**Hand-over after the visit: electric press cylinder, 10 kN, 200 mm stroke**

The customer builds stations that press bearings and bushes into pump housings. Their air-over-oil cylinders cannot stop at a set depth, so they want an electric press cylinder with a servo motor. We expect to sell 200 a year.

**What it must do**
- Press with 10 kN over a 200 mm stroke, and briefly with 25 kN in the rare tight joint. Approach at 125 mm/s.
- Return to a set depth within 0.02 mm.
- Carry a 50 kg tool, with the ram horizontal or pointing down, and hold it when power fails.
- Last 3 million joints at 10 kN, each pressing over the last 30 mm.

**What it must fit**
- Frame: 105 H7 bore, six M8 threads on a 130 mm circle.
- Tools: 20 mm spigot with M16 x 1.5 stud, or six M6 on a 36 mm circle with a 4 mm pin.
- Frame and tool holes must stand at the same angle on every unit, within one degree, so that a spare goes straight in.
- Room: 600 mm behind the mounting face, 340 mm wide and 170 mm high, before cable plugs.
- Mass: 45 kg at most, for the station's hoist.
- Supply: 220 V for a 1,500 W motor. The servo drive stands in the customer's cabinet.

**Where it works**
- Indoors, with dust and coolant splash: IP54.
- It must be greased on the frame. An overrun at full speed must not damage it.

**Money and shop**
- Works cost: 2,600 euros with motor, without drive.
- We are a machine shop. There is no budget for moulds, dies or casting patterns, and two fitters build everything by hand.

## Design

## What the brief comes down to

Pressing with 10 kN at 125 mm/s is 1,250 W at the ram. At 85% efficiency the motor gives 1,470 W, so the 1,500 W supply is just enough and losses matter. Three load cases size the rest:

- 25 kN along the ram, which every joint in the thrust path must carry.
- 50 kg on a horizontal ram at full stroke.
- The drive running into its end stop at full speed.

## Getting the drive into 600 mm

| Choice | Taken | Alternative | Why it loses |
|---|---|---|---|
| Motor position | beside the ram, belt at the rear: 532 mm behind the mounting face | in line | 472 to the bearing housing's rim + 25 locknut + 55 shaft + 135 motor = 687 mm |
| Ratio | 2:1 belt | 1:1 | half the thrust, 5.1 kN |
| Screw | ball screw, 5 mm lead | trapezoidal, about 30% efficient | 2π × 4.77 × 2 × 0.3 / 0.005 = 3.6 kN |
| | | planetary roller screw | costs more, for load capacity nobody asked for |
| Barrel | round tube, about 10 kg | 114 mm square, 88 bore | about 24 kg, which takes the unit past 45 kg |
| Belt case | plate with folded hood | pocketed block | 256 × 128 × 60 mm is 15 kg of steel, mostly cut to swarf |

The motor lies level with the ram, not above it, because of the 170 mm height limit. Its sockets point away from the tube.

## From 4.77 N m to 10 kN

The bought motor gives 4.77 N m at 3,000 rpm. Pulleys of 36 and 72 teeth halve the speed: 1,500 rpm × 5 mm = 125 mm/s. Thrust is 2π × 4.77 × 2 × 0.85 / 0.005 = 10.2 kN.

At 25 kN the motor must give 11.7 N m, against a short-time peak of 14.3. The belt then pulls 11.7 / 0.0286 = 410 N, against a rating of about 450 N. A stock 535 mm HTD 5M belt, 25 mm wide, sets the centres at 129.3 mm.

The 32 × 5 screw has a preloaded nut rated 30 kN. At 10 kN it lasts (30/10)³ = 27 million turns. A joint loads it for six turns, which gives 4.5 million joints.

A ball screw runs backward under load, so the motor has a spring-applied brake. The 50 kg tool and about 9 kg of moving parts need 59 × 9.81 × 0.005 / (2π × 2) = 0.23 N m.

## Where 25 kN goes

The ball nut's flange pushes the carrier, and the carrier pushes the ram's collar, face against face. The carrier's screws take none of this push; they pull the ram back and keep the nut from turning.

The reaction drives the screw rearward into four 60° angular-contact bearings, two facing each way. It continues through gland, bearing housing, tube, guide housing and flange to the frame. The belt case carries none of it.

- Gland: eight M6 screws at 5 N m clamp with about 33 kN, more than the thrust.
- Tube: 105 mm outside, 88 bore. With its slot and flat cut, about 2,400 mm² remain: 10 MPa.
- Ram: at the undercut by its collar, 62.4 outside and 48 bore leave 1,249 mm²: 20 MPa.

The tube's collars are 114 mm in diameter. The frame's M8 heads on the 130 mm circle therefore clear them by 1.5 mm.

## Keeping the ram straight and at one angle

The chromed ram runs in a 64 mm bronze sleeve at the front. Behind it, two PTFE wear rings carry the nut carrier in the honed tube. At full stroke a horizontal 50 kg tool, centred at the ram's face, loads the sleeve with 490 N × 419 / 125 = 1.64 kN, or 0.4 MPa.

A bronze block on the carrier slides in a slot in the tube and stops the ram turning. Pins set the flange on the tube and the ram in the carrier. The block's play in slot and pocket lets the ram turn about 0.3°.

An acetal bush steadies the screw's tip inside the ram. At the front stop it is still 7 mm inside the bore.

## Overrun, air, grease and splash

Polyurethane bumpers wait 2 mm past each end of travel. Each should give about 3 mm at 25 kN and so absorb ½ × 25 × 3 = 37 J. The drive holds an estimated 31 J at full speed. The front bumper stands 8 mm proud and gives 2.3 × 8 / 6 = 3.1 mm; at 6 mm it would give 2.3 mm and take only 29 J.

Pushing on into a stop would add 25 × 3 = 75 J. The drive is therefore set to cut its torque 1 mm past either end of travel, before the ram meets a bumper. The same limit closes the motor's brake, or a hanging tool would drop from the rear stop. After a belt change this limit is off, and the ram only creeps at 1 kN until the new zero is set.

A full stroke displaces 0.62 litres of air. It passes through two sintered breathers in the strip over the slot. A groove along the carrier and a cross hole vent both ends of the tube and the ram's bore.

A nipple on the front collar feeds the sleeve. Through the rear breather's hole a grease needle reaches the guide block at rest, and the ball nut's nipple at 44 mm. A wiper, a shaft seal, O-rings and three sponge gaskets keep splash out and grease in.

## Two hundred a year without moulds

| Pieces | Material | Process | What it asks of the shape |
|---|---|---|---|
| Tube | C45 | turned, slot milled, honed, painted | cones that lead the O-rings in |
| Guide housing, bearing housing | C45 | turned, drilled, seats ground in one holding | 2 mm wheel undercuts |
| Flange, carrier, ram nut, gland, end washer | C45 | turned, then drilled or milled as needed | locating faces cut in one set-up |
| Ram | 42CrMo4 | turned, induction-hardened, ground, chromed | bore open from the rear |
| Spacer | 100Cr6 | turned, hardened, ground | plain ring |
| Guide sleeve; guide block | phosphor bronze | turned; milled | wearing faces on cheap pieces |
| Bumpers; tip bush | cast polyurethane; acetal | turned | beads that snap into grooves; air holes |
| Belt plate, slide plate, side strip | S235 | laser-cut, then machined or drilled | flat blanks |
| Tension block | S235 | sawn, drilled | stock bar section |
| Hood and two ends | DC01 | laser-cut, folded, welded, painted | two folds, flat ends |
| Gaskets | nitrile sponge | laser-cut; hood's ramp routed | flat frames |

Motor, ball screw, bearings, locknut, belt, pulleys, wear rings, seals, breathers and fasteners are bought.

## Wiring

All wiring ends at the motor's two sockets: one for phases, earth and brake, one for the encoder. The encoder counts its turns without power, so travel limits live in the drive and no switch is needed. The drive limits force by current.

## Building and opening it

One fitter builds the spindle on the bench: screw, bearings, gland, carrier and ram. The locknut stands 7 mm clear of the gland for a hook spanner, and run-out is checked here. The spindle slides into the tube from the rear. The guide block goes in through the slot, then flange and guide housing close the front.

The belt plate, motor and belt follow. Slots give the motor 1.5 mm each way, and a screw draws it outward to tension the belt. That is too little to lift the belt over a pulley flange, so the screw pulley goes on last and comes off first. Hood and strip close the unit.

## Check against the brief

| Target | Verdict |
|---|---|
| 10 kN | to be tested: 10.2 kN at an assumed 85% efficiency leaves only 2% |
| 200 mm stroke | met: 200 mm, plus 2 mm to each bumper |
| 25 kN briefly | to be tested; the belt works at 410 of about 450 N |
| 125 mm/s | met: 125 mm/s |
| Depth within 0.02 mm | to be tested under load: at 10 kN and full stroke, screw, ram and tube alone give over 0.03 mm, unseen by the motor's encoder, so the drive must correct depth for force |
| 50 kg tool, held without power | missed: if the belt breaks, a hanging tool falls. With the belt whole, the motor's brake needs 0.23 N m, which is to be tested. Carried level, the tool puts 0.4 MPa on the sleeve, little for bronze |
| 3 million joints | to be tested; screw 4.5 million by rating, belt, bearings and wear rings (up to 1,200 km of sliding) unproven |
| Frame and tool fits | met: 105 mm pilot with 0.06 mm play, six 9 mm holes on 130 mm; 20 H8 bore with M16 × 1.5, six M6 on 36 mm and a 4 H7 pin hole |
| Same angle within 1° | not shown yet: play takes about 0.3°, and the tolerances of pin holes, slot and pocket must be set to fit in the other 0.7° |
| 600 × 340 × 170 mm | to be checked with the screw's own brake: 532 × 300 × 150 mm without it, which leaves 68 mm of length |
| 45 kg | met without the screw's own brake: the pieces add up to an estimated 37 kg, which leaves 8 kg for it |
| 220 V, 1,500 W | met: the motor's rating |
| IP54 | to be tested |
| Greased on the frame | met, with one breather unscrewed |
| Overrun | to be tested at full speed on both stops: each bumper takes an estimated 37 J at 25 kN, against the drive's 31 J with its torque cut |
| 2,600 euros | not costed: parts and hours, brake included, must be added up before release; stock belt, ball screw and folded hood serve it |
| No moulds, dies or patterns | met: every made piece is cut, turned, milled or folded from stock |

The brake acts through the belt. If the belt breaks, a hanging tool falls, so the station needs a prop before anyone reaches in, and no unit is released until the screw has a spring-applied brake of its own. The model doesn't have this brake yet. It must hold 59 × 9.81 × 0.005 / (2π) = 0.46 N m at the screw, and stop a tool that is already falling. Still to be worked out are its seat within the 68 mm left behind the hood, what takes its torque, its splash cover and lead, and what makes it close when the belt breaks, since the encoder sits on the motor.

Trade-offs I accept:
- A belt change means removing the screw pulley and setting a new zero against the rear bumper.
- Force is inferred from current. A station that must measure it bolts a load cell to the ram.

Still open: flange, strip and both housings are only oiled and will rust under coolant splash if neglected. They need a plating that spares the fits, or the customer's agreement to keep them oiled.

design.py (build123d, millimetres) builds the pieces and their assembly, and ends with product, the parts list, where each made piece names the folder of its shop programs. Its other words: bodies: what moves as one, the first standing still; joins: how the copies of a body hold; joints: a tree, each at 0 in the pose drawn; flexible: thin and springy; stops: copies that meet at the end of a range; couples: gears, screws, belts and cables; cables: drawn only; order: each copy with the way it comes from, and how far; show: about six seconds of the product at work; stands: false if it is held, hung or bolted down; mounted: what a wall, door or bench holds; part_of: the larger machine; in_place: wound, tied or threaded where it sits; carries: the load of its use; yearly: how many are made in a year; spec: the ratings, loads, sizes and flows of such a product; drives: what moves each axis; tools: tool points with their payload; unit: two parts of one bought reducer or screw. Part 1 of 2:

FILE: design.py
"""Servo press cylinder with a folded-back motor: 10 kN, 200 mm stroke.

The ram runs along +x, the motor lies at +y, and x = 0 is the front face of the belt case.
A piece's own z runs along the ram, its x toward the motor and its y upward, unless its function says otherwise.
A turned profile lists its corners from rear to front as (diameter, z) or (diameter, z, chamfer);
a groove is (diameter at its mouth, diameter at its floor, z, width).
"""

import math

from build123d import *


# Threads, holes and fits
PITCH = {3: 0.5, 4: 0.7, 5: 0.8, 6: 1, 8: 1.25}  # ISO 261 coarse
CLEARANCE = {3: 3.4, 4: 4.5, 5: 5.5, 6: 6.6, 8: 9}  # ISO 273 medium
COUNTERBORE = {4: (8, 4.5), 6: (11, 6.5)}  # diameter and depth for ISO 4762 heads
COUNTERSINK = 2.24  # ISO 10642 head, in thread diameters
RUN_OUT = 3  # pitches drilled past a blind thread
SLIP, SPIGOT_PLAY = 0.03, 0.06  # off a ground shaft, off a turned spigot
EDGE, LEAD_IN = 0.5, 1
UNDERCUT, UNDERCUT_W = 0.6, 2  # run-out for the grinding wheel, on the diameter and along it
BIG_PITCH, THREAD_CHAMFER, RELIEF_W, RELIEF_DEPTH = 2, 1.5, 5, 1.5  # the guide housing's thread, 11 MPa in shear at the peak thrust
PIN_D, PIN_L, PIN_DEPTH = 4, 12, 7  # ISO 2338 pins in reamed holes clock the flange on the tube and the ram in the carrier
KEY_W, KEY_SUNK, KEYWAY_DEPTH = 6, 3.5, 2.8  # DIN 6885 key 6 x 6
O_RING_BORE, O_RING_CORD, O_GROOVE_D, O_GROOVE_W = 84, 2.5, 84, 3.3

# Axis
STROKE, OVERTRAVEL = 200, 2
LEAD = 5
CENTRES = 129.3  # what the 535 mm belt gives
THRUST, PEAK_THRUST = 10000, 25000  # N; 2 pi x 4.77 N m x 2 x 0.85 / 5 mm, and the drive's limit
MOTOR_RPM = 3000

# Belt case
CASE_L, CASE_H, CASE_DEPTH = 256, 128, 60
SHEET, BEND_R = 1.5, 1
HOOD_PLAY = 0.3  # for paint and welding; the screws set the sheet down on the plate
RAMP, HOOD_BEVEL, SHOULDER_CHAMFER = 30, 0.8, 1.2  # the hood's mouth and its gasket are bevelled at this angle; the hood may start 1.5 aside
HOOD_BEVEL_L = HOOD_BEVEL / math.tan(math.radians(RAMP))
PLATE_T = 14
PLATE_L, PLATE_H = CASE_L - 2 * (SHEET + HOOD_PLAY), CASE_H - 2 * (SHEET + HOOD_PLAY)
PLATE_CORNER, REBATE_CORNER = 2, 1
HOOD_SCREW, HOOD_SCREW_L, HOOD_THREAD = 4, 8, 8
HOOD_SCREW_BACK, HOOD_SCREW_PITCH, HOOD_END_PITCH = 6, 78, 92
HOOD_SCREWS_X = [(k - 1.5) * HOOD_SCREW_PITCH for k in range(4)]
HOOD_SCREWS_Y = [-HOOD_END_PITCH / 2, HOOD_END_PITCH / 2]
HOOD_SEAL, HOOD_SEAL_SEATED, REBATE_DEPTH = 4, 2.5, 4  # wedge of sponge in a rebate round the plate's back
HOOD_SEAL_W, SEAL_RAMP_L = 5, 4
SEAL_RAMP = SEAL_RAMP_L * math.tan(math.radians(RAMP))
REBATE_L, REBATE_H = CASE_L - 2 * (SHEET + HOOD_SEAL_SEATED), CASE_H - 2 * (SHEET + HOOD_SEAL_SEATED)
HOOD_SEAL_HUG = 0.2  # the frame is cut so much under the rebate, and lies snug while its glue sets

# Tube
RING_L = 18  # the bearing housing's bright flange
TUBE_D, TUBE_L = 105, 436
COLLAR_D, REAR_COLLAR_L, FRONT_COLLAR_L, CONE_L = 114, 48, 50, 7
TUBE_X, FLANGE_X = RING_L, RING_L + TUBE_L
BORE, MOUTH_D, MOUTH_L = 88, 90, 3  # a cone at each end leads the O-rings in
NOSE_THREAD, NOSE_THREAD_L = 95, 23  # M95 x 2
GALLERY_D, GALLERY_W = 96, 8  # thread relief that also leads the grease round
GALLERY_Z = TUBE_L - NOSE_THREAD_L - GALLERY_W
NIPPLE_X = TUBE_X + GALLERY_Z + GALLERY_W / 2
NIPPLE_THREAD, NIPPLE_THREAD_L, NIPPLE_SEAT_D, NIPPLE_SEAT_R = 6, 5.5, 10, 56.5  # DIN 71412 A
FLANGE_LOCK, FLANGE_LOCK_L = 6, 12  # set screw on the guide housing, where no O-ring crosses its hole
FLANGE_PIN_CIRCLE = 105
GREASE_WAY = 3
TUBE_OUTSIDE = [(COLLAR_D, 0, LEAD_IN), (COLLAR_D, REAR_COLLAR_L), (TUBE_D, REAR_COLLAR_L + CONE_L),
                (TUBE_D, TUBE_L - FRONT_COLLAR_L - CONE_L), (COLLAR_D, TUBE_L - FRONT_COLLAR_L), (COLLAR_D, TUBE_L, EDGE)]
TUBE_INSIDE = [(MOUTH_D, 0), (BORE, MOUTH_L), (BORE, GALLERY_Z - MOUTH_L), (MOUTH_D, GALLERY_Z), (MOUTH_D, TUBE_L - NOSE_THREAD_L),
               (NOSE_THREAD, TUBE_L - NOSE_THREAD_L), (NOSE_THREAD, TUBE_L, EDGE)]
TUBE_GALLERY = (MOUTH_D, GALLERY_D, GALLERY_Z, GALLERY_W)

# Side strip over the guide slot
STRIP_L, STRIP_W, STRIP_T, STRIP_X = 288, 28, 4, 226
STRIP_SEAT_R, STRIP_PLAY = 50.8, 0.5
SLOT_L, SLOT_W = 268, 12  # its ends stay clear of the block with either bumper flat
STRIP_SEAL, STRIP_SEAL_SEATED, SEAL_PLAY = 1.5, 1, 0.5  # sponge in a bed; the strip bears on the steel round it
BED_L, BED_W, BED_R = 283, 23, STRIP_SEAT_R - STRIP_SEAL_SEATED
STRIP_SCREW, STRIP_SCREW_L, STRIP_THREAD, STRIP_PITCH, STRIP_GAUGE = 3, 8, 4, 64, 19  # in blind holes
STRIP_SCREWS = [(k * STRIP_PITCH, side * STRIP_GAUGE / 2) for k in range(-2, 3) for side in (-1, 1)]
BREATHER_THREAD, BREATHER_PITCH = 8, 1  # two plugs that pass 0.4 l/s and carry no load

# Bearing housing, gland and thrust bearings
BEARING_BORE, BEARING_D, BEARING_W, BEARINGS = 25, 62, 15, 4  # 25TAC62, two facing each way
BALL_D, BALL_CIRCLE, BALLS, INNER_RING_D, OUTER_RING_BORE = 7, 44, 16, 40, 48
JOURNAL_PLAY = 0.005  # 25 h5 and 62 H6: both rings are a push fit, and are clamped endwise
BEARING_X = -2
SHOULDER_X = BEARING_X + BEARINGS * BEARING_W
ABUTMENT_D, ABUTMENT_RELIEF = 52, 2
REGISTER_D, REGISTER_L = 86, 6
HOUSING_FIT_X, HOUSING_NOSE_D, HOUSING_END_X, HOUSING_THROAT = 40, 80, 68, 37
O_GROOVE_X = 28
BOLT, BOLT_L, BOLT_THREAD = 6, 25, 17
BOLT_CIRCLE, GLAND_CIRCLE, BOLTS = 100, 74, 8
TUBE_BOLT_ANGLES = [(k + 0.5) * 360 / BOLTS for k in range(BOLTS)]
GLAND_BOLT_ANGLES = [k * 360 / BOLTS for k in range(BOLTS)]
PLATE_BOLT_ANGLES = [a for a in GLAND_BOLT_ANGLES if a % 180]
DOWEL_D, DOWEL_L, DOWEL_DEPTH, DOWEL_ANGLES = 5, 30, 8, [180]
GLAND_D, GLAND_T, GLAND_SPIGOT, GLAND_BORE = 85, 10, 5.5, 40  # the spigot bears on the outer rings, with the flange 1.5 off the housing: a matched set may be 1 short (ISO 492)
GLAND_L = GLAND_T + GLAND_SPIGOT
SEAL_D, SEAL_W, SEAL_PRESS = 45, 7, 0.2  # DIN 3760, oversize in an H8 seat
SPACER_D, SPACER_L = 32, 12
LOCKNUT_D, LOCKNUT_L, LOCKNUT_PITCH = 38, 10.5, 1.5  # GUK 25; it stands 7 clear of the gland
REAR_BUMPER_D, REAR_BUMPER_BORE, REAR_BUMPER_L = 72, 44, 13  # gives 3 of its 10 free mm under the peak thrust, or the drive's 31 J at full speed
FRONT_BUMPER_D, FRONT_BUMPER_BORE, FRONT_BUMPER_L = 82, 66, 11  # gives 3 of its 8
BUMPER_SUNK, BUMPER_PLAY = 3, 0.1
BEAD, BEAD_W, BEAD_GROOVE, BEAD_GROOVE_W = 0.4, 1.3, 0.6, 1.5  # each bumper snaps into a groove at the floor of its recess
HOUSING_OUTSIDE = [(REGISTER_D - SPIGOT_PLAY, -REGISTER_L, EDGE), (REGISTER_D - SPIGOT_PLAY, 0), (COLLAR_D, 0, EDGE), (COLLAR_D, RING_L, EDGE),
                   (BORE - SLIP, RING_L), (BORE - SLIP, HOUSING_FIT_X, LEAD_IN), (HOUSING_NOSE_D, HOUSING_FIT_X),
                   (HOUSING_NOSE_D, HOUSING_END_X, LEAD_IN)]
HOUSING_SEAT = [(BEARING_D, -REGISTER_L, LEAD_IN), (BEARING_D, SHOULDER_X), (ABUTMENT_D, SHOULDER_X), (ABUTMENT_D, SHOULDER_X + ABUTMENT_RELIEF),
                (HOUSING_THROAT, SHOULDER_X + ABUTMENT_RELIEF)]
HOUSING_RECESS = [(HOUSING_THROAT, HOUSING_END_X - BUMPER_SUNK), (REAR_BUMPER_D, HOUSING_END_X - BUMPER_SUNK), (REAR_BUMPER_D, HOUSING_END_X, EDGE)]
HOUSING_O_GROOVE = (BORE, O_GROOVE_D, O_GROOVE_X, O_GROOVE_W)
HOUSING_UNDERCUT = (BEARING_D, BEARING_D + UNDERCUT, SHOULDER_X - UNDERCUT_W, UNDERCUT_W)
HOUSING_SPIGOT_UNDERCUT = (BORE, BORE - UNDERCUT, RING_L, UNDERCUT_W)
HOUSING_BEAD_GROOVE = (REAR_BUMPER_D, REAR_BUMPER_D + 2 * BEAD_GROOVE, HOUSING_END_X - BUMPER_SUNK, BEAD_GROOVE_W)
GLAND_OUTSIDE = [(GLAND_D, 0, EDGE), (GLAND_D, GLAND_T, EDGE), (BEARING_D - SPIGOT_PLAY, GLAND_T), (BEARING_D - SPIGOT_PLAY, GLAND_L, EDGE)]
GLAND_INSIDE = [(GLAND_BORE, 0, EDGE), (GLAND_BORE, GLAND_L - ABUTMENT_RELIEF - SEAL_W), (SEAL_D, GLAND_L - ABUTMENT_RELIEF - SEAL_W),
                (SEAL_D, GLAND_L - ABUTMENT_RELIEF, EDGE), (ABUTMENT_D, GLAND_L - ABUTMENT_RELIEF), (ABUTMENT_D, GLAND_L, EDGE)]
SPACER_OUTSIDE = [(SPACER_D, 0, EDGE), (SPACER_D, SPACER_L, EDGE)]
SPACER_INSIDE = [(BEARING_BORE + 0.05, 0, EDGE), (BEARING_BORE + 0.05, SPACER_L, EDGE)]
REAR_BUMPER_OUTSIDE = [(REAR_BUMPER_D + 2 * BEAD, 0), (REAR_BUMPER_D + 2 * BEAD, BEAD_W),
                       (REAR_BUMPER_D - BUMPER_PLAY, BEAD_W), (REAR_BUMPER_D - BUMPER_PLAY, REAR_BUMPER_L)]
REAR_BUMPER_INSIDE = [(REAR_BUMPER_BORE, 0), (REAR_BUMPER_BORE, REAR_BUMPER_L)]
FRONT_BUMPER_OUTSIDE = [(FRONT_BUMPER_D - BUMPER_PLAY, 0), (FRONT_BUMPER_D - BUMPER_PLAY, FRONT_BUMPER_L - BEAD_W),
                        (FRONT_BUMPER_D + 2 * BEAD, FRONT_BUMPER_L - BEAD_W), (FRONT_BUMPER_D + 2 * BEAD, FRONT_BUMPER_L)]
FRONT_BUMPER_INSIDE = [(FRONT_BUMPER_BORE, 0), (FRONT_BUMPER_BORE, FRONT_BUMPER_L)]

# Ball screw 32 x 5; its nut's flange is counterbored, so that only the plain face meets the bumper
SCREW_D, SCREW_THREAD_L, SCREW_COLLAR_D, SCREW_COLLAR_L = 32, 290, 36, 8
TRACK_CIRCLE, TRACK_R, TRACK_RUN_OUT = 32.6, 1.65, 4  # for 1/8 inch balls
JOURNAL_D, PULLEY_SEAT_L, LOCK_THREAD_L, END_THREAD_L = 20, 21.5, 15, 18
END_SOCKET, END_SOCKET_L = 8, 6  # a hexagon at each end holds the screw against the locknut: the tip's for a socket, the rear one for a hook spanner
TIP_X = SHOULDER_X + SCREW_COLLAR_L + SCREW_THREAD_L
CLIP_D, CLIP_T, CLIP_GROOVE_W, CLIP_LAND = 19, 1.2, 1.3, 5  # DIN 471 for a 20 mm shaft
NUT_D, NUT_L, NUT_FLANGE_D, NUT_FLANGE_T, NUT_FLATS, NUT_CIRCLE = 50, 62, 80, 12, 62, 65
NUT_BOLT, NUT_BOLT_L, NUT_BOLT_THREAD = 6, 20, 17  # six at 10 N m clamp with 50 kN
NUT_CLOCK, NUT_PORT_L = 22.5, 8  # turns the M6 grease port in the flange's rim toward the guide slot
NUT_BOLT_ANGLES = [NUT_CLOCK + a for a in (-45, 0, 45, 135, 180, 225)]
NUT_X = HOUSING_END_X - BUMPER_SUNK + REAR_BUMPER_L + OVERTRAVEL
NUT_PORT_X = NUT_X + NUT_FLANGE_T / 2

# Nut carrier, ram nut and guide block
CARRIER_D, CARRIER_L = 87, 81
CARRIER_X = NUT_X + NUT_FLANGE_T
WEAR_RING_W, WEAR_RING_T, WEAR_GROOVE_W, WEAR_RINGS_Z = 9.5, 1.5, 9.7, [5, 66]
WEAR_PLAY = 0.08  # lets the carrier follow the screw, which housing spigot and nut seat put 0.035 off the bore's axis
RAM_SEAT_Z, RAM_COLLAR_D, RAM_COLLAR_L, RAM_PILOT_L = 55, 68, 10, 9
RAM_PIN_CIRCLE, RAM_PIN_ANGLE = 59, 90
RAM_THREAD, RAM_PITCH, RAM_THREAD_DEPTH, RAM_RELIEF_W = 75, 1.5, 1.2, 3.5  # M75 x 1.5; 250 N m clamp the collar with 27 kN
RAM_NUT_D, RAM_NUT_FLATS, RAM_NUT_BORE, RAM_NUT_NOSE, RAM_NUT_L = 86, 80, 63.5, 17, 25
RAM_NUT_X = CARRIER_X + RAM_SEAT_Z + RAM_COLLAR_L
BLOCK_L, BLOCK_H, BLOCK_Z, BLOCK_SEAT_R, BLOCK_PLAY = 40, 11, 38, 38.5, 0.1  # 3.5 MPa on its flank at the peak thrust
BLOCK_SCREW, BLOCK_SCREW_L, BLOCK_SCREW_PITCH = 4, 16, 22
BLOCK_FUNNEL, BLOCK_FEED_Z = 6, 7.5  # a funnel on top leads grease to both flanks
BLOCK_X = CARRIER_X + BLOCK_Z
PORT_OFFSET = STRIP_X - BLOCK_X  # through the rear breather's hole a grease needle reaches the block at no stroke, and the nut's nipple at 44
AIR_WAY, AIR_WAY_R, RAM_VENT, RAM_VENT_Z = 6, 41, 4, 51  # a groove under the wear rings' gaps joins both ends of the tube and the ram's bore
CARRIER_OUTSIDE = [(CARRIER_D, 0, LEAD_IN), (CARRIER_D, CARRIER_L, LEAD_IN)]
CARRIER_INSIDE = [(NUT_D, 0, LEAD_IN), (NUT_D, RAM_SEAT_Z, EDGE), (RAM_COLLAR_D, RAM_SEAT_Z), (RAM_COLLAR_D, RAM_SEAT_Z + RAM_PILOT_L, EDGE),
                  (RAM_THREAD, RAM_SEAT_Z + RAM_PILOT_L), (RAM_THREAD, CARRIER_L, EDGE)]
CARRIER_RELIEF = (RAM_THREAD - RAM_PITCH, RAM_THREAD + EDGE, RAM_SEAT_Z + RAM_PILOT_L, RAM_RELIEF_W)
WEAR_GROOVE_D = BORE - WEAR_PLAY - 2 * WEAR_RING_T
WEAR_GROOVES = [(CARRIER_D, WEAR_GROOVE_D, z, WEAR_GROOVE_W) for z in WEAR_RINGS_Z]
RAM_NUT_OUTSIDE = [(RAM_THREAD, 0, RAM_THREAD_DEPTH), (RAM_THREAD, RAM_NUT_NOSE), (RAM_NUT_D, RAM_NUT_NOSE, EDGE), (RAM_NUT_D, RAM_NUT_L, EDGE)]
RAM_NUT_INSIDE = [(RAM_NUT_BORE, 0, EDGE), (RAM_NUT_BORE, RAM_NUT_L, EDGE)]
RAM_NUT_RELIEF = (RAM_THREAD, RAM_THREAD - 2 * RAM_THREAD_DEPTH, RAM_NUT_NOSE - RAM_RELIEF_W, RAM_RELIEF_W)

# Ram
RAM_D, RAM_FACE_X = 63, 521
RAM_PLAY = 0.09  # 63 f7 with its chrome
RAM_X = CARRIER_X + RAM_SEAT_Z
RAM_L = RAM_FACE_X - RAM_X
RAM_BORE, RAM_BORE_L, RAM_DRILL, RAM_DRILL_L = 48, 232, 46, 235  # ground as far as the tip bush runs
TOOL_BORE, TOOL_BORE_L = 20, 10  # 20 H8; this face takes the station's load cell or punch
TOOL_THREAD, TOOL_PITCH, TOOL_THREAD_L = 16, 1.5, 32
TOOL_BOLT, TOOL_BOLT_THREAD, TOOL_CIRCLE, TOOL_BOLT_ANGLES = 6, 12, 36, range(0, 360, 60)  # with a 4 H7 pin hole in line with the tail's
RAM_OUTSIDE = [(RAM_COLLAR_D - SLIP, 0, EDGE), (RAM_COLLAR_D - SLIP, RAM_COLLAR_L), (RAM_D - RAM_PLAY, RAM_COLLAR_L), (RAM_D - RAM_PLAY, RAM_L, LEAD_IN)]
RAM_HOLLOW = [(RAM_BORE, 0, LEAD_IN), (RAM_BORE, RAM_BORE_L), (RAM_DRILL, RAM_BORE_L), (RAM_DRILL, RAM_DRILL_L), (0, RAM_DRILL_L)]
RAM_UNDERCUT = (RAM_D, RAM_D - UNDERCUT, RAM_COLLAR_L, UNDERCUT_W)
RAM_BORE_UNDERCUT = (RAM_BORE, RAM_BORE + UNDERCUT, RAM_BORE_L - UNDERCUT_W, UNDERCUT_W)
RAM_SOCKET = [(0, RAM_L - TOOL_BORE_L), (TOOL_BORE, RAM_L - TOOL_BORE_L), (TOOL_BORE, RAM_L, LEAD_IN)]
BUSH_L, BUSH_PLAY, BUSH_VENT, BUSH_VENT_CIRCLE, BUSH_VENT_ANGLES = 12, 0.3, 5, 36, range(0, 360, 60)  # packed with grease
BUSH_OUTSIDE = [(RAM_BORE - BUSH_PLAY, 0, LEAD_IN), (RAM_BORE - BUSH_PLAY, BUSH_L, LEAD_IN)]
BUSH_INSIDE = [(JOURNAL_D, 0, EDGE), (JOURNAL_D, BUSH_L, EDGE)]

# Front flange, pinned to the tube and clamped by the head of the guide housing, which is the mounting pilot; z = 0 is the tube's end
FLANGE_D, FLANGE_T, PILOT_D, PILOT_L = 150, 18, 105, 4
MOUNT_HOLE, MOUNT_CIRCLE, MOUNT_ANGLES = CLEARANCE[8], 130, range(30, 360, 60)
AXIS_Z = FLANGE_D / 2
FLANGE_BORE, HEAD_Z = 96, 10
SPANNER_HOLE, SPANNER_DEPTH, SPANNER_CIRCLE, SPANNER_ANGLES = 6, 6, 90, range(45, 360, 90)  # for a four-pin socket; 400 N m clamp with 31 kN
SPIGOT_L = FLANGE_X - (RAM_NUT_X + RAM_NUT_L + STROKE + OVERTRAVEL + FRONT_BUMPER_L - BUMPER_SUNK)
SLEEVE_D, SLEEVE_L, SLEEVE_Z = 73, 64, BUMPER_SUNK - SPIGOT_L  # bronze, with its middle at the nipple; 0.4 MPa under a 50 kg tool at full stroke
SLEEVE_PRESS, SLEEVE_SHRINK, SPIGOT_SWELL = 0.07, 0.05, 0.02  # pressing closes the bore to 63 and widens the spigot
SPIGOT_D = BORE - SLIP - SPIGOT_SWELL
GREASE_GROOVE_W, GREASE_GROOVE_DEPTH = 5, 1
GUIDE_THROAT, WIPER_D, WIPER_W, WIPER_L = 68, 75, 7, 10  # with the steel-cased wiper out, a drift reaches the sleeve's end
GUIDE_END = FLANGE_T + PILOT_L
FLANGE_OUTSIDE = [(FLANGE_D, 0, LEAD_IN), (FLANGE_D, FLANGE_T, LEAD_IN)]
FLANGE_INSIDE = [(FLANGE_BORE, 0, EDGE), (FLANGE_BORE, HEAD_Z, EDGE), (PILOT_D, HEAD_Z), (PILOT_D, FLANGE_T, EDGE)]
GUIDE_OUTSIDE = [(SPIGOT_D, -SPIGOT_L, LEAD_IN), (SPIGOT_D, -NOSE_THREAD_L), (NOSE_THREAD, -NOSE_THREAD_L, THREAD_CHAMFER), (NOSE_THREAD, HEAD_Z),
                 (PILOT_D - SPIGOT_PLAY, HEAD_Z, EDGE), (PILOT_D - SPIGOT_PLAY, GUIDE_END, EDGE)]
GUIDE_SEAT = [(FRONT_BUMPER_D, -SPIGOT_L, EDGE), (FRONT_BUMPER_D, SLEEVE_Z), (SLEEVE_D, SLEEVE_Z, LEAD_IN), (SLEEVE_D, SLEEVE_Z + SLEEVE_L),
              (GUIDE_THROAT, SLEEVE_Z + SLEEVE_L)]
GUIDE_RECESS = [(GUIDE_THROAT, GUIDE_END - WIPER_W), (WIPER_D, GUIDE_END - WIPER_W), (WIPER_D, GUIDE_END, EDGE)]
GUIDE_RELIEF = (NOSE_THREAD, NOSE_THREAD - 2 * RELIEF_DEPTH, HEAD_Z - RELIEF_W, RELIEF_W)
GUIDE_O_GROOVE = (BORE, O_GROOVE_D, 8 - SPIGOT_L, O_GROOVE_W)
GUIDE_BEAD_GROOVE = (FRONT_BUMPER_D, FRONT_BUMPER_D + 2 * BEAD_GROOVE, SLEEVE_Z - BEAD_GROOVE_W, BEAD_GROOVE_W)
GUIDE_UNDERCUT = (SLEEVE_D, SLEEVE_D + UNDERCUT, SLEEVE_Z + SLEEVE_L - UNDERCUT_W, UNDERCUT_W)
GUIDE_SPIGOT_UNDERCUT = (BORE, BORE - UNDERCUT, -NOSE_THREAD_L - UNDERCUT_W, UNDERCUT_W)
SLEEVE_OUTSIDE = [(SLEEVE_D + SLEEVE_PRESS, 0, LEAD_IN), (SLEEVE_D + SLEEVE_PRESS, SLEEVE_L, LEAD_IN)]
SLEEVE_INSIDE = [(RAM_D + SLEEVE_SHRINK, 0, EDGE), (RAM_D + SLEEVE_SHRINK, SLEEVE_L, EDGE)]
SLEEVE_FEED_GROOVE = (SLEEVE_D, SLEEVE_D - 2 * GREASE_GROOVE_DEPTH, (SLEEVE_L - GREASE_GROOVE_W) / 2, GREASE_GROOVE_W)
SLEEVE_GREASE_GROOVE = (RAM_D, RAM_D + 2 * GREASE_GROOVE_DEPTH, (SLEEVE_L - GREASE_GROOVE_W) / 2, GREASE_GROOVE_W)

# Servo motor; its z = 0 is the mounting face
MOTOR_W, MOTOR_FLANGE_T, MOTOR_CORNERS_D = 100, 10, 135
MOTOR_BARREL_D, MOTOR_PAD_W, MOTOR_SHIELD_Z, MOTOR_BODY_L = 96, 48, 88, 98
MOTOR_COVER_D, MOTOR_L = 80, 135
MOTOR_LUG_D, MOTOR_LUG_L, MOTOR_LUG_CIRCLE, MOTOR_LUG_ANGLES = 11, 12, 109, range(31, 360, 90)
MOTOR_PILOT_D, MOTOR_PILOT_L, MOTOR_SHAFT_D, MOTOR_SHAFT_L = 95, 3, 19, 55  # pilot and bolt circle as IEC 60072 flange 115
MOTOR_BOLT, MOTOR_BOLT_L, MOTOR_CIRCLE, MOTOR_BOLT_ANGLES = 8, 35, 115, range(45, 360, 90)
WASHER_D, WASHER_BORE, WASHER_T = 16, 8.4, 1.6  # ISO 7089 M8
POWER_BOX_W, POWER_BOX_R, POWER_Z, POWER_SOCKET_D, POWER_SOCKET_H = 44, 76, 61, 32, 20
SIGNAL_BOX_W, SIGNAL_BOX_R, SIGNAL_Z, SIGNAL_SOCKET_D, SIGNAL_SOCKET_H = 34, 60, 117, 26, 21
MOTOR_WALL = 3
STATOR_D, STATOR_BORE, STATOR_Z, STATOR_L, WINDING_L = 88, 56, 21, 38, 7
FRONT_BEARING, REAR_BEARING = (20, 47, 14), (15, 32, 9)  # 6204 and 6002
BRAKE_D, BRAKE_L = 70, 19
ENCODER_D, ENCODER_L, BOARD_T = 48, 16, 1.6

# HTD 5M belt stage
BELT_PITCH, BELT_W, BELT_BACK, BELT_TEETH = 5, 25, 1.74, 107
PITCH_LINE, TOOTH_R = 0.57, 1.49
GROOVE_R, GROOVE_DEPTH, TIP_R = 1.6, 2.16, 0.48
MOTOR_TEETH, SCREW_TEETH = 36, 72  # the peak thrust pulls with 410 N, of the 450 N that the belt is rated for
PULLEY_W, PULLEY_X = 28, -54
RIM_BORE, WEB_T, SCREW_HUB_D, PULLEY_RECESS = 96, 8, 40, 6
PULLEY_HOLE, PULLEY_HOLE_CIRCLE, PULLEY_HOLE_ANGLES = 18, 68, range(30, 360, 60)  # less inertia, and a hold for a pin spanner
CHEEK_D, CHEEK_T, MOTOR_HUB_D, MOTOR_HUB_L = 60, 1.25, 38, 7.5
SCREW_KEY_L, MOTOR_KEY_L = 18, 36
SCREW_KEY_X, MOTOR_KEY_X = PULLEY_X + PULLEY_W - PULLEY_SEAT_L / 2, -34
PULLEY_LOCK, PULLEY_LOCK_L = 4, 6
PULLEY_LOCK_Z = PULLEY_W + CHEEK_T + MOTOR_HUB_L / 2
END_WASHER_D, END_WASHER_T, END_SCREW_L = 28, 4, 20
END_WASHER_OUTSIDE = [(END_WASHER_D, 0, EDGE), (END_WASHER_D, END_WASHER_T, EDGE)]
END_WASHER_INSIDE = [(CLEARANCE[BOLT], 0), (CLEARANCE[BOLT], END_WASHER_T)]

# Motor seat and belt tensioner
TAKE_UP, PILOT_PLAY = 3, 0.2
MOTOR_SEAL, MOTOR_SEAL_SEATED, MOTOR_SEAL_BORE = 3, 2, 74  # sponge under the pilot; the flange bears on bare steel, for grip, heat and earth
MOTOR_POCKET = MOTOR_PILOT_L + MOTOR_SEAL_SEATED
SLIDE_W, SLIDE_T, SLIDE_BORE, SLIDE_CORNER = 104, 10, 62, 8
SLIDE_NOTCH_X, SLIDE_NOTCH_W, SLIDE_NOTCH_R = 41, 66, 3
ANCHOR_L, ANCHOR_W, ANCHOR_BOLT_PITCH, ANCHOR_THREAD = 62, 10, 52, 8
ANCHOR_Y = CENTRES + SLIDE_NOTCH_X + TAKE_UP + ANCHOR_W / 2
TENSION_BOLT, TENSION_BOLT_L, ANCHOR_BOLT_L = 5, 25, 16

STANDING = (Align.CENTER, Align.CENTER, Align.MIN)
HANGING = (Align.CENTER, Align.CENTER, Align.MAX)


def contour(profile, inside=False):
    """A turned profile as (radius, z) points, with its chamfers cut."""
    points = [(corner[0] / 2, corner[1]) for corner in profile]
    face = 1 if inside else -1
    chain = [(points[0][0] + face, points[0][1]), *points, (points[-1][0] + face, points[-1][1])]
    result = []
    for corner, before, (r, z), after in zip(profile, chain, points, chain[2:]):
        if len(corner) == 2:
            result.append((r, z))
            continue
        for other in (before, after):
            share = corner[2] / math.dist(other, (r, z))
            result.append((r + (other[0] - r) * share, z + (other[1] - z) * share))
    return result


def half_section(outside, inside=None):
    """The sketch of a turned piece; without an inside it is solid."""
    inside = inside or [(0, outside[0][1]), (0, outside[-1][1])]
    with BuildSketch(Plane.XZ) as section:
        with BuildLine():
            Polyline(*contour(outside), *reversed(contour(inside, True)), close=True)
        make_face()
    return section.sketch


def groove_section(mouth, floor, z, width):
    clear = mouth + math.copysign(1, mouth - floor)
    return half_section([(max(clear, floor), z), (max(clear, floor), z + width)], [(min(clear, floor), z), (min(clear, floor), z + width)])


def ring_section(bore, outside, width, z=0):
    return half_section([(outside, z), (outside, z + width)], [(bore, z), (bore, z + width)])


def on_circle(diameter, angles, x=0):
    return [(x + diameter / 2 * math.cos(math.radians(a)), diameter / 2 * math.sin(math.radians(a))) for a in angles]


def side(angle, radius, z):
    """A plane on the side of a round piece, looking outward, with its x along the axis."""
    outward = Vector(math.cos(math.radians(angle)), math.sin(math.radians(angle)), 0)
    return Plane(outward * radius + Vector(0, 0, z), x_dir=(0, 0, 1), z_dir=outward)


def drilled(d, depth):
    Cylinder(d / 2, depth, align=HANGING, mode=Mode.SUBTRACT)


def tapped(d, depth, pitch=None):
    """Blind threads at the current locations, with the tap drill running on."""
    pitch = pitch or PITCH[d]
    drilled(d, depth)
    drilled(d - pitch, depth + RUN_OUT * pitch)


def pulley_d(teeth):
    return teeth * BELT_PITCH / math.pi - 2 * PITCH_LINE


def pulley_section(teeth, start=0):
    with BuildSketch() as section:
        Circle(pulley_d(teeth) / 2)
        with PolarLocations(pulley_d(teeth) / 2 - GROOVE_DEPTH + GROOVE_R, teeth, start):
            Circle(GROOVE_R, mode=Mode.SUBTRACT)
        fillet(section.vertices(), TIP_R)
    return section.sketch


def keyway_section(bore):
    with BuildSketch() as section:
        Rectangle(bore / 2 + KEYWAY_DEPTH, KEY_W, align=(Align.MIN, Align.CENTER))
    return section.sketch


def hood_screw_planes(length, height):
    """Planes at the hood's screws, on the sides of a box about the belt case's middle."""
    planes = [Plane((CENTRES / 2 + x, way * height / 2, -HOOD_SCREW_BACK), z_dir=(0, way, 0)) for way in (1, -1) for x in HOOD_SCREWS_X]
    return planes + [Plane((CENTRES / 2 + way * length / 2, y, -HOOD_SCREW_BACK), z_dir=(way, 0, 0)) for way in (1, -1) for y in HOOD_SCREWS_Y]


# ---------------------------------------------------------------- Made pieces

def make_tube():
    with BuildPart() as tube:
        revolve(half_section(TUBE_OUTSIDE, TUBE_INSIDE), Axis.Z)
        revolve(groove_section(*TUBE_GALLERY), Axis.Z, mode=Mode.SUBTRACT)
        seat = side(180, STRIP_SEAT_R, STRIP_X - TUBE_X)
        with BuildSketch(seat):
            SlotOverall(STRIP_L + 2 * STRIP_PLAY, STRIP_W + 2 * STRIP_PLAY)
        extrude(amount=COLLAR_D / 2 - STRIP_SEAT_R, mode=Mode.SUBTRACT)
        with BuildSketch(seat):
            SlotOverall(BED_L, BED_W)
        extrude(amount=-STRIP_SEAL_SEATED, mode=Mode.SUBTRACT)
        with BuildSketch(seat):
            SlotOverall(SLOT_L, SLOT_W)
        extrude(amount=-STRIP_SEAT_R, mode=Mode.SUBTRACT)
        with Locations(seat.offset(-STRIP_SEAL_SEATED)), Locations(*STRIP_SCREWS):
            tapped(STRIP_SCREW, STRIP_THREAD)
        with Locations(side(180, COLLAR_D / 2, NIPPLE_X - TUBE_X)):
            drilled(NIPPLE_SEAT_D, COLLAR_D / 2 - NIPPLE_SEAT_R)
            drilled(NIPPLE_THREAD, COLLAR_D / 2)
        with Locations(side(270, COLLAR_D / 2, NIPPLE_X - TUBE_X)):
            drilled(FLANGE_LOCK, COLLAR_D / 2)
        with Locations(*on_circle(BOLT_CIRCLE, TUBE_BOLT_ANGLES)), Locations(Rot(180, 0, 0)):
            tapped(BOLT, BOLT_THREAD)
        with Locations(*on_circle(BOLT_CIRCLE, DOWEL_ANGLES)), Locations(Rot(180, 0, 0)):
            drilled(DOWEL_D, DOWEL_DEPTH)
        with Locations((0, 0, TUBE_L)), Locations(*on_circle(FLANGE_PIN_CIRCLE, DOWEL_ANGLES)):
            drilled(PIN_D, PIN_DEPTH)
    return tube.part


def make_front_flange():
    with BuildPart() as flange:
        revolve(half_section(FLANGE_OUTSIDE, FLANGE_INSIDE), Axis.Z)
        with Locations(*on_circle(MOUNT_CIRCLE, MOUNT_ANGLES)):
            Hole(MOUNT_HOLE / 2)
        with Locations(*on_circle(FLANGE_PIN_CIRCLE, DOWEL_ANGLES)), Locations(Rot(180, 0, 0)):
            drilled(PIN_D, PIN_DEPTH)
    return flange.part


def make_guide_housing():
    """It may stop at any angle: the tube's gallery feeds its grease holes all round."""
    with BuildPart() as housing:
        revolve(half_section(GUIDE_OUTSIDE, GUIDE_SEAT + GUIDE_RECESS), Axis.Z)
        for groove in (GUIDE_RELIEF, GUIDE_O_GROOVE, GUIDE_BEAD_GROOVE, GUIDE_UNDERCUT, GUIDE_SPIGOT_UNDERCUT):
            revolve(groove_section(*groove), Axis.Z, mode=Mode.SUBTRACT)
        with Locations((0, 0, GUIDE_END)), Locations(*on_circle(SPANNER_CIRCLE, SPANNER_ANGLES)):
            drilled(SPANNER_HOLE, SPANNER_DEPTH)
            with Locations((0, 0, -SPANNER_DEPTH)):
                Cone(0, SPANNER_HOLE / 2, 0.3 * SPANNER_HOLE, align=HANGING, mode=Mode.SUBTRACT)  # the drill's point
        with Locations(side(180, BORE / 2, NIPPLE_X - FLANGE_X)):
            Hole(GREASE_WAY / 2)
    return housing.part


def make_guide_sleeve():
    with BuildPart() as sleeve:
        revolve(half_section(SLEEVE_OUTSIDE, SLEEVE_INSIDE), Axis.Z)
        revolve(groove_section(*SLEEVE_FEED_GROOVE), Axis.Z, mode=Mode.SUBTRACT)
        revolve(groove_section(*SLEEVE_GREASE_GROOVE), Axis.Z, mode=Mode.SUBTRACT)
        with Locations(side(180, SLEEVE_D / 2, SLEEVE_L / 2)):
            Hole(GREASE_WAY / 2)
    return sleeve.part


def make_ram():
    with BuildPart() as ram:
        revolve(half_section(RAM_OUTSIDE, RAM_HOLLOW + RAM_SOCKET), Axis.Z)
        for groove in (RAM_UNDERCUT, RAM_BORE_UNDERCUT):
            revolve(groove_section(*groove), Axis.Z, mode=Mode.SUBTRACT)
        with Locations(*on_circle(RAM_PIN_CIRCLE, [RAM_PIN_ANGLE])), Locations(Rot(180, 0, 0)):
            drilled(PIN_D, PIN_DEPTH)
        with Locations((0, 0, RAM_L)):
            tapped(TOOL_THREAD, TOOL_THREAD_L, TOOL_PITCH)
            with Locations(*on_circle(TOOL_CIRCLE, TOOL_BOLT_ANGLES)):
                tapped(TOOL_BOLT, TOOL_BOLT_THREAD)
            with Locations(*on_circle(TOOL_CIRCLE, [RAM_PIN_ANGLE])):
                drilled(PIN_D, PIN_DEPTH)
    return ram.part


def make_ram_nut():
    """It passes over the ram and clamps its collar in the carrier; its front face meets the bumper."""
    with BuildPart() as nut:
        revolve(half_section(RAM_NUT_OUTSIDE, RAM_NUT_INSIDE), Axis.Z)
        revolve(groove_section(*RAM_NUT_RELIEF), Axis.Z, mode=Mode.SUBTRACT)
        Box(RAM_NUT_FLATS, RAM_NUT_FLATS, RAM_NUT_L, align=STANDING, mode=Mode.INTERSECT)
    return nut.part


def make_nut_carrier():
    with BuildPart() as carrier:
        revolve(half_section(CARRIER_OUTSIDE, CARRIER_INSIDE), Axis.Z)
        for groove in (CARRIER_RELIEF, *WEAR_GROOVES):
            revolve(groove_section(*groove), Axis.Z, mode=Mode.SUBTRACT)
        with Locations(*on_circle(NUT_CIRCLE, NUT_BOLT_ANGLES)), Locations(Rot(180, 0, 0)):
            tapped(NUT_BOLT, NUT_BOLT_THREAD)
        with Locations((0, 0, RAM_SEAT_Z)), Locations(*on_circle(RAM_PIN_CIRCLE, [RAM_PIN_ANGLE])):
            drilled(PIN_D, PIN_DEPTH)
        pocket = side(180, BLOCK_SEAT_R, BLOCK_Z)
        with BuildSketch(pocket):
            SlotOverall(BLOCK_L, SLOT_W)
        extrude(amount=BLOCK_H, mode=Mode.SUBTRACT)
        with Locations(pocket), GridLocations(BLOCK_SCREW_PITCH, 0, 2, 1):
            drilled(BLOCK_SCREW, BLOCK_SEAT_R)
        with BuildSketch(side(0, AIR_WAY_R, CARRIER_L / 2)):
            Rectangle(CARRIER_L, AIR_WAY)
        extrude(amount=CARRIER_D / 2 - AIR_WAY_R, mode=Mode.SUBTRACT)
        with Locations(side(0, AIR_WAY_R, RAM_VENT_Z)):
            drilled(RAM_VENT, AIR_WAY_R)
    return carrier.part


def make_guide_block():
    """The wearing part of the guide. Its x runs along the ram and its z outward."""
    with BuildPart() as block:
        with BuildSketch():
            SlotOverall(BLOCK_L - EDGE, SLOT_W - BLOCK_PLAY)
        extrude(amount=BLOCK_H)
        chamfer(block.edges().filter_by(Plane.XY), EDGE)
        head_d, head_depth = COUNTERBORE[BLOCK_SCREW]
        with Locations((0, 0, BLOCK_H)):
            CounterSinkHole(GREASE_WAY / 2, BLOCK_FUNNEL / 2, BLOCK_H - BLOCK_FEED_Z, counter_sink_angle=90)
            with GridLocations(BLOCK_SCREW_PITCH, 0, 2, 1):
                CounterBoreHole(CLEARANCE[BLOCK_SCREW] / 2, head_d / 2, head_depth)
        with Locations(side(90, SLOT_W / 2, BLOCK_FEED_Z)):
            Hole(GREASE_WAY / 2)
    return block.part


def make_bearing_housing():
    with BuildPart() as housing:
        revolve(half_section(HOUSING_OUTSIDE, HOUSING_SEAT + HOUSING_RECESS), Axis.Z)
        for groove in (HOUSING_O_GROOVE, HOUSING_UNDERCUT, HOUSING_SPIGOT_UNDERCUT, HOUSING_BEAD_GROOVE):
            revolve(groove_section(*groove), Axis.Z, mode=Mode.SUBTRACT)
        with Locations(*on_circle(BOLT_CIRCLE, TUBE_BOLT_ANGLES)), Locations(Rot(180, 0, 0)):
            drilled(CLEARANCE[BOLT], RING_L)
            drilled(*COUNTERBORE[BOLT])
        with Locations(*on_circle(BOLT_CIRCLE, PLATE_BOLT_ANGLES)):
            Hole(BOLT / 2)
        with Locations(*on_circle(BOLT_CIRCLE, DOWEL_ANGLES)):
            Hole(DOWEL_D / 2)
        with Locations(*on_circle(GLAND_CIRCLE, GLAND_BOLT_ANGLES)), Locations(Pos(0, 0, -REGISTER_L) * Rot(180, 0, 0)):
            tapped(BOLT, BOLT_THREAD)
    return housing.part


def make_bearing_gland():
    with BuildPart() as gland:
        revolve(half_section(GLAND_OUTSIDE, GLAND_INSIDE), Axis.Z)
        with Locations(*on_circle(GLAND_CIRCLE, GLAND_BOLT_ANGLES)):
            Hole(CLEARANCE[BOLT] / 2)
    return gland.part


def make_spacer():
    with BuildPart() as spacer:
        revolve(half_section(SPACER_OUTSIDE, SPACER_INSIDE), Axis.Z)
    return spacer.part


def make_rear_bumper():
    with BuildPart() as bumper:
        revolve(half_section(REAR_BUMPER_OUTSIDE, REAR_BUMPER_INSIDE), Axis.Z)
    return bumper.part


def make_front_bumper():
    with BuildPart() as bumper:
        revolve(half_section(FRONT_BUMPER_OUTSIDE, FRONT_BUMPER_INSIDE), Axis.Z)
    return bumper.part


def make_tip_bush():
    with BuildPart() as bush:
        revolve(half_section(BUSH_OUTSIDE, BUSH_INSIDE), Axis.Z)
        with Locations(*on_circle(BUSH_VENT_CIRCLE, BUSH_VENT_ANGLES)):
            Hole(BUSH_VENT / 2)
    return bush.part


def make_side_strip():
    """Its x runs along the ram and its z outward."""
    with BuildPart() as strip:
        with BuildSketch():
            SlotOverall(STRIP_L, STRIP_W)
        extrude(amount=STRIP_T)
        with Locations((0, 0, STRIP_T)), Locations(*STRIP_SCREWS):
            CounterSinkHole(CLEARANCE[STRIP_SCREW] / 2, COUNTERSINK * STRIP_SCREW / 2, counter_sink_angle=90)
        with GridLocations(2 * PORT_OFFSET, 0, 2, 1):
            Hole(BREATHER_THREAD / 2)
    return strip.part


def make_strip_gasket():
    with BuildPart() as gasket:
        with BuildSketch():
            SlotOverall(BED_L - SEAL_PLAY, BED_W - SEAL_PLAY)
            SlotOverall(SLOT_L, SLOT_W, mode=Mode.SUBTRACT)
            with Locations(*[(x, math.copysign(BED_W / 2, y)) for x, y in STRIP_SCREWS]):
                SlotCenterToCenter(BED_W - STRIP_GAUGE, CLEARANCE[STRIP_SCREW], rotation=90, mode=Mode.SUBTRACT)
        extrude(amount=STRIP_SEAL)
    return gasket.part


def make_belt_plate():
    with BuildPart() as plate:
        with BuildSketch():
            with Locations((CENTRES / 2, 0)):
                RectangleRounded(PLATE_L, PLATE_H, PLATE_CORNER)
            Circle(REGISTER_D / 2, mode=Mode.SUBTRACT)
            with Locations((CENTRES, 0)):
                SlotCenterToCenter(TAKE_UP, SLIDE_BORE, mode=Mode.SUBTRACT)
        extrude(amount=-PLATE_T)
        with BuildSketch(), Locations((CENTRES, 0)):
            SlotCenterToCenter(TAKE_UP, MOTOR_PILOT_D + PILOT_PLAY)
        extrude(amount=-MOTOR_POCKET, mode=Mode.SUBTRACT)
        with BuildSketch(Plane.XY.offset(-PLATE_T)), Locations((CENTRES / 2, 0)):
            Rectangle(CASE_L, CASE_H)
            RectangleRounded(REBATE_L, REBATE_H, REBATE_CORNER, mode=Mode.SUBTRACT)
        extrude(amount=REBATE_DEPTH, mode=Mode.SUBTRACT)
        chamfer(plate.edges().group_by(Axis.Z)[-1], EDGE)
        back, shoulder = plate.faces().filter_by(Plane.XY).sort_by(Axis.Z)[:2]
        chamfer(shoulder.outer_wire().edges(), SHOULDER_CHAMFER)
        chamfer(back.outer_wire().edges(), EDGE)
        with BuildSketch(), Locations(*on_circle(MOTOR_CIRCLE, MOTOR_BOLT_ANGLES, CENTRES)):
            SlotCenterToCenter(TAKE_UP, CLEARANCE[MOTOR_BOLT])
        extrude(amount=-PLATE_T, mode=Mode.SUBTRACT)
        with Locations(*on_circle(BOLT_CIRCLE, PLATE_BOLT_ANGLES)):
            Hole(CLEARANCE[BOLT] / 2)
        with Locations(*on_circle(BOLT_CIRCLE, DOWEL_ANGLES)):
            drilled(DOWEL_D, DOWEL_DEPTH)
        with Locations(Pos(ANCHOR_Y, 0, -PLATE_T) * Rot(180, 0, 0)), GridLocations(0, ANCHOR_BOLT_PITCH, 1, 2):
            tapped(TENSION_BOLT, ANCHOR_THREAD)
        with Locations(*hood_screw_planes(PLATE_L, PLATE_H)):
            tapped(HOOD_SCREW, HOOD_THREAD)
    return plate.part


def make_hood():
    """Top, back and bottom of the belt case, folded from one sheet; z = 0 is the outside of the back."""
    with BuildPart() as hood:
        with BuildSketch(Plane.YZ) as channel:
            Rectangle(CASE_H, CASE_DEPTH, align=(Align.CENTER, Align.MIN))
            with Locations((0, SHEET)):
                Rectangle(CASE_H - 2 * SHEET, CASE_DEPTH, align=(Align.CENTER, Align.MIN), mode=Mode.SUBTRACT)
            fillet(channel.vertices().group_by(Axis.Y)[1], BEND_R)
            fillet(channel.vertices().group_by(Axis.Y)[0], BEND_R + SHEET)
            with Locations((0, CASE_DEPTH)):
                Trapezoid(CASE_H - 2 * (SHEET - HOOD_BEVEL), HOOD_BEVEL_L, 90 - RAMP, rotation=180, align=(Align.CENTER, Align.MIN), mode=Mode.SUBTRACT)
        extrude(amount=CASE_L / 2 - SHEET, both=True)
        with Locations(Plane.XZ), Locations(*[(x, CASE_DEPTH - HOOD_SCREW_BACK) for x in HOOD_SCREWS_X]):
            Hole(CLEARANCE[HOOD_SCREW] / 2)
    return hood.part


def make_hood_end():
    """TIG-welded onto an end of the hood and dressed flush; its x runs along the ram and its z outward."""
    with BuildPart() as end:
        with BuildSketch() as outline:
            Rectangle(CASE_DEPTH, CASE_H, align=(Align.MIN, Align.CENTER))
            fillet(outline.vertices().group_by(Axis.X)[0], BEND_R + SHEET)
        extrude(amount=SHEET)
        inner = end.faces().sort_by(Axis.Z)[0]
        chamfer(inner.edges().sort_by(Axis.X)[-1], HOOD_BEVEL_L, HOOD_BEVEL, reference=inner)
        with Locations(*[(CASE_DEPTH - HOOD_SCREW_BACK, y) for y in HOOD_SCREWS_Y]):
            Hole(CLEARANCE[HOOD_SCREW] / 2)
    return end.part


def make_hood_gasket():
    """Bonded into the belt plate's rebate, behind the hood's screws; the hood's walls ride up its ramp and squeeze it."""
    length, height = REBATE_L - HOOD_SEAL_HUG, REBATE_H - HOOD_SEAL_HUG
    with BuildPart() as gasket:
        with BuildSketch():
            Rectangle(length + 2 * HOOD_SEAL, height + 2 * HOOD_SEAL)
            RectangleRounded(length, height, REBATE_CORNER, mode=Mode.SUBTRACT)
        extrude(amount=HOOD_SEAL_W)
        rear = gasket.faces().sort_by(Axis.Z)[0]
        chamfer(rear.outer_wire().edges(), SEAL_RAMP, SEAL_RAMP_L, reference=rear)
    return gasket.part


def make_motor_gasket():
    """Bonded to the floor of the belt plate's pocket, so that it stays put while the motor slides."""
    with BuildPart() as gasket:
        with BuildSketch():
            SlotCenterToCenter(TAKE_UP, MOTOR_PILOT_D - SEAL_PLAY)
            SlotCenterToCenter(TAKE_UP, MOTOR_SEAL_BORE, mode=Mode.SUBTRACT)
        extrude(amount=MOTOR_SEAL)
    return gasket.part


def make_slide_plate():
    """The motor's screws go into it, and it shuts their slots from behind; the tension screw draws it outward."""
    with BuildPart() as plate:
        with BuildSketch():
            RectangleRounded(SLIDE_W, SLIDE_W, SLIDE_CORNER)
            with Locations((SLIDE_NOTCH_X, 0)):
                RectangleRounded(SLIDE_W, SLIDE_NOTCH_W, SLIDE_NOTCH_R, align=(Align.MIN, Align.CENTER), mode=Mode.SUBTRACT)
        extrude(amount=SLIDE_T)
        Hole(SLIDE_BORE / 2)
        with Locations(*on_circle(MOTOR_CIRCLE, MOTOR_BOLT_ANGLES)):
            Hole(MOTOR_BOLT / 2)
        with Locations(side(0, SLIDE_NOTCH_X, SLIDE_T / 2)):
            drilled(TENSION_BOLT, SLIDE_NOTCH_X)
    return plate.part


def make_tension_block():
    with BuildPart() as block:
        Box(ANCHOR_W, ANCHOR_L, SLIDE_T, align=STANDING)
        with GridLocations(0, ANCHOR_BOLT_PITCH, 1, 2):
            Hole(CLEARANCE[TENSION_BOLT] / 2)
        with Locations(side(0, ANCHOR_W / 2, SLIDE_T / 2)):
            Hole(CLEARANCE[TENSION_BOLT] / 2)
    return block.part


def make_end_washer():
    with BuildPart() as washer:
        revolve(half_section(END_WASHER_OUTSIDE, END_WASHER_INSIDE), Axis.Z)
    return washer.part


# ---------------------------------------------------------------- Bought: the servo motor

def motor_section():
    """A barrel with four pads; the corners stay free for the mounting screws."""
    with BuildSketch() as section:
        Circle(MOTOR_BARREL_D / 2)
        RectangleRounded(MOTOR_W, MOTOR_PAD_W, 3)
        RectangleRounded(MOTOR_PAD_W, MOTOR_W, 3)
    return section.sketch


def make_motor_housing():
    with BuildPart() as housing:
        with BuildSketch():
            Rectangle(MOTOR_W, MOTOR_W)
            Circle(MOTOR_CORNERS_D / 2, mode=Mode.INTERSECT)
        extrude(amount=MOTOR_FLANGE_T)
        extrude(motor_section(), MOTOR_SHIELD_Z)
        with Locations((0, 0, MOTOR_SHIELD_Z)), Locations(*on_circle(MOTOR_LUG_CIRCLE, MOTOR_LUG_ANGLES)):
            Cylinder(MOTOR_LUG_D / 2, MOTOR_LUG_L, align=HANGING)
        revolve(half_section([(MOTOR_PILOT_D, -MOTOR_PILOT_L, EDGE), (MOTOR_PILOT_D, 0)]), Axis.Z)
        terminal_box = side(0, POWER_BOX_R, POWER_Z)
        with BuildSketch(terminal_box):
            RectangleRounded(POWER_BOX_W, POWER_BOX_W, 4)
        extrude(amount=-POWER_BOX_R)
        fillet(housing.edges().group_by(Axis.X)[-1], 2)
        with BuildSketch(terminal_box.offset(-MOTOR_WALL)):
            RectangleRounded(POWER_BOX_W - 2 * MOTOR_WALL, POWER_BOX_W - 2 * MOTOR_WALL, 2)
        extrude(amount=MOTOR_WALL - POWER_BOX_R, mode=Mode.SUBTRACT)
        with Locations(terminal_box):
            drilled(POWER_SOCKET_D - 2 * MOTOR_WALL, MOTOR_WALL)
        with Locations((0, 0, MOTOR_SHIELD_Z)):
            drilled(STATOR_D, MOTOR_SHIELD_Z - MOTOR_FLANGE_T - MOTOR_WALL)
            drilled(FRONT_BEARING[1], MOTOR_SHIELD_Z)
        Hole(FRONT_BEARING[0] / 2 + EDGE)
        with Locations(*on_circle(MOTOR_CIRCLE, MOTOR_BOLT_ANGLES)):
            Hole(CLEARANCE[MOTOR_BOLT] / 2)
    return housing.part

def make_motor_end_shield():
    length = MOTOR_BODY_L - MOTOR_SHIELD_Z
    with BuildPart() as shield:
        extrude(motor_section(), length)
        chamfer(shield.edges().group_by(Axis.Z)[-1], LEAD_IN)
        with Locations(*on_circle(MOTOR_LUG_CIRCLE, MOTOR_LUG_ANGLES)):
            Cylinder(MOTOR_LUG_D / 2, length - 2, align=STANDING)
            Cylinder(3.5, length + 2, align=STANDING)  # heads of the motor's own screws
        with BuildSketch(Plane.XY.offset(length)), Locations(*on_circle(MOTOR_LUG_CIRCLE, MOTOR_LUG_ANGLES)):
            RegularPolygon(1.5, 6, major_radius=False)
        extrude(amount=2, mode=Mode.SUBTRACT)
        Hole(REAR_BEARING[1] / 2)
    return shield.part


def make_encoder_cover():
    length = MOTOR_L - MOTOR_BODY_L
    with BuildPart() as cover:
        Cylinder(MOTOR_COVER_D / 2, length, align=STANDING)
        fillet(cover.edges().group_by(Axis.Z)[-1], 4)
        socket_box = side(0, SIGNAL_BOX_R, SIGNAL_Z - MOTOR_BODY_L)
        with BuildSketch(socket_box):
            RectangleRounded(SIGNAL_BOX_W, SIGNAL_BOX_W, 3)
        extrude(amount=-SIGNAL_BOX_R)
        Cylinder(MOTOR_COVER_D / 2 - MOTOR_WALL, length - MOTOR_WALL, align=STANDING, mode=Mode.SUBTRACT)
        with Locations(socket_box):
            drilled(SIGNAL_SOCKET_D - 2 * MOTOR_WALL, SIGNAL_BOX_R)
    return cover.part


def round_socket(d, height, pins):
    """MIL-DTL-5015 box receptacle: square flange with four screws, keyed shell, pins."""
    flange, well = d + 6, height - 8
    with BuildPart() as socket:
        with BuildSketch():
            RectangleRounded(flange, flange, 3)
        extrude(amount=2.5)
        with GridLocations(flange - 8, flange - 8, 2, 2):
            Cylinder(2.7, 4.5, align=STANDING)
        revolve(half_section([(d - 2 * MOTOR_WALL, -MOTOR_WALL), (d - 2 * MOTOR_WALL, 0), (d, 0), (d, height, LEAD_IN)]), Axis.Z)
        with BuildSketch(Plane.XY.offset(height)):
            Circle(d / 2 - MOTOR_WALL)
            with PolarLocations(d / 4, pins, 180 / pins):
                Circle(0.8, mode=Mode.SUBTRACT)
            with Locations((d / 2 - MOTOR_WALL, 0)):
                Rectangle(3, 2, mode=Mode.SUBTRACT)
        extrude(amount=-well, mode=Mode.SUBTRACT)
    return socket.part


def make_power_socket():
    return round_socket(POWER_SOCKET_D, POWER_SOCKET_H, 6)


def make_encoder_socket():
    return round_socket(SIGNAL_SOCKET_D, SIGNAL_SOCKET_H, 8)


def make_motor_stator():
    with BuildPart() as stator:
        revolve(ring_section(STATOR_BORE, STATOR_D, STATOR_L), Axis.Z)
        revolve(half_section([(STATOR_D - 6, -WINDING_L, 2), (STATOR_D - 6, STATOR_L + WINDING_L, 2)],
                             [(STATOR_BORE + 4, -WINDING_L, 2), (STATOR_BORE + 4, STATOR_L + WINDING_L, 2)]), Axis.Z)
    return stator.part


def make_motor_rotor():
    shaft, front, rear, magnets = MOTOR_SHAFT_D - 0.01, FRONT_BEARING[0] - SLIP, REAR_BEARING[0] - SLIP, STATOR_BORE - 1
    with BuildPart() as rotor:
        revolve(half_section([(shaft, -MOTOR_SHAFT_L, EDGE), (shaft, -MOTOR_PILOT_L), (front, -MOTOR_PILOT_L), (front, FRONT_BEARING[2]),
                              (26, FRONT_BEARING[2]), (26, STATOR_Z), (magnets, STATOR_Z), (magnets, STATOR_Z + STATOR_L),
                              (20, STATOR_Z + STATOR_L), (20, MOTOR_SHIELD_Z), (rear, MOTOR_SHIELD_Z), (rear, MOTOR_BODY_L),
                              (8, MOTOR_BODY_L), (8, MOTOR_BODY_L + ENCODER_L - 3)]), Axis.Z)
        with Locations((0, 0, MOTOR_BODY_L + ENCODER_L - 4)):
            Cylinder(ENCODER_D / 2 - 2 * MOTOR_WALL, 1)  # the encoder's disc
        with BuildSketch(side(0, MOTOR_SHAFT_D / 2 - KEY_SUNK, MOTOR_KEY_X)):
            SlotOverall(MOTOR_KEY_L, KEY_W)
        extrude(amount=KEY_W, mode=Mode.SUBTRACT)
    return rotor.part


def make_motor_bearing(bore, d, width):
    with BuildPart() as bearing:
        revolve(half_section([(d, 0, EDGE), (d, width, EDGE)], [(bore, 0, EDGE), (bore, width, EDGE)]), Axis.Z)
    return bearing.part


def make_motor_brake():
    with BuildPart() as brake:
        revolve(ring_section(21, BRAKE_D, BRAKE_L), Axis.Z)
        revolve(groove_section(BRAKE_D, BRAKE_D - 12, 2, 3), Axis.Z, mode=Mode.SUBTRACT)  # the friction disc between its plates
    return brake.part


def make_encoder():
    with BuildPart() as encoder:
        revolve(ring_section(ENCODER_D - 2 * MOTOR_WALL, ENCODER_D, ENCODER_L), Axis.Z)
    return encoder.part


def make_encoder_board():
    with BuildPart() as board:
        Cylinder(ENCODER_D / 2, BOARD_T, align=STANDING)
        with Locations((-5, 0, BOARD_T)):
            Box(12, 12, 1.5, align=STANDING)  # reading chip
        with Locations((ENCODER_D / 2 - 8, 0, BOARD_T)):
            Box(6, 14, 5, align=STANDING)  # keyed header
    return board.part
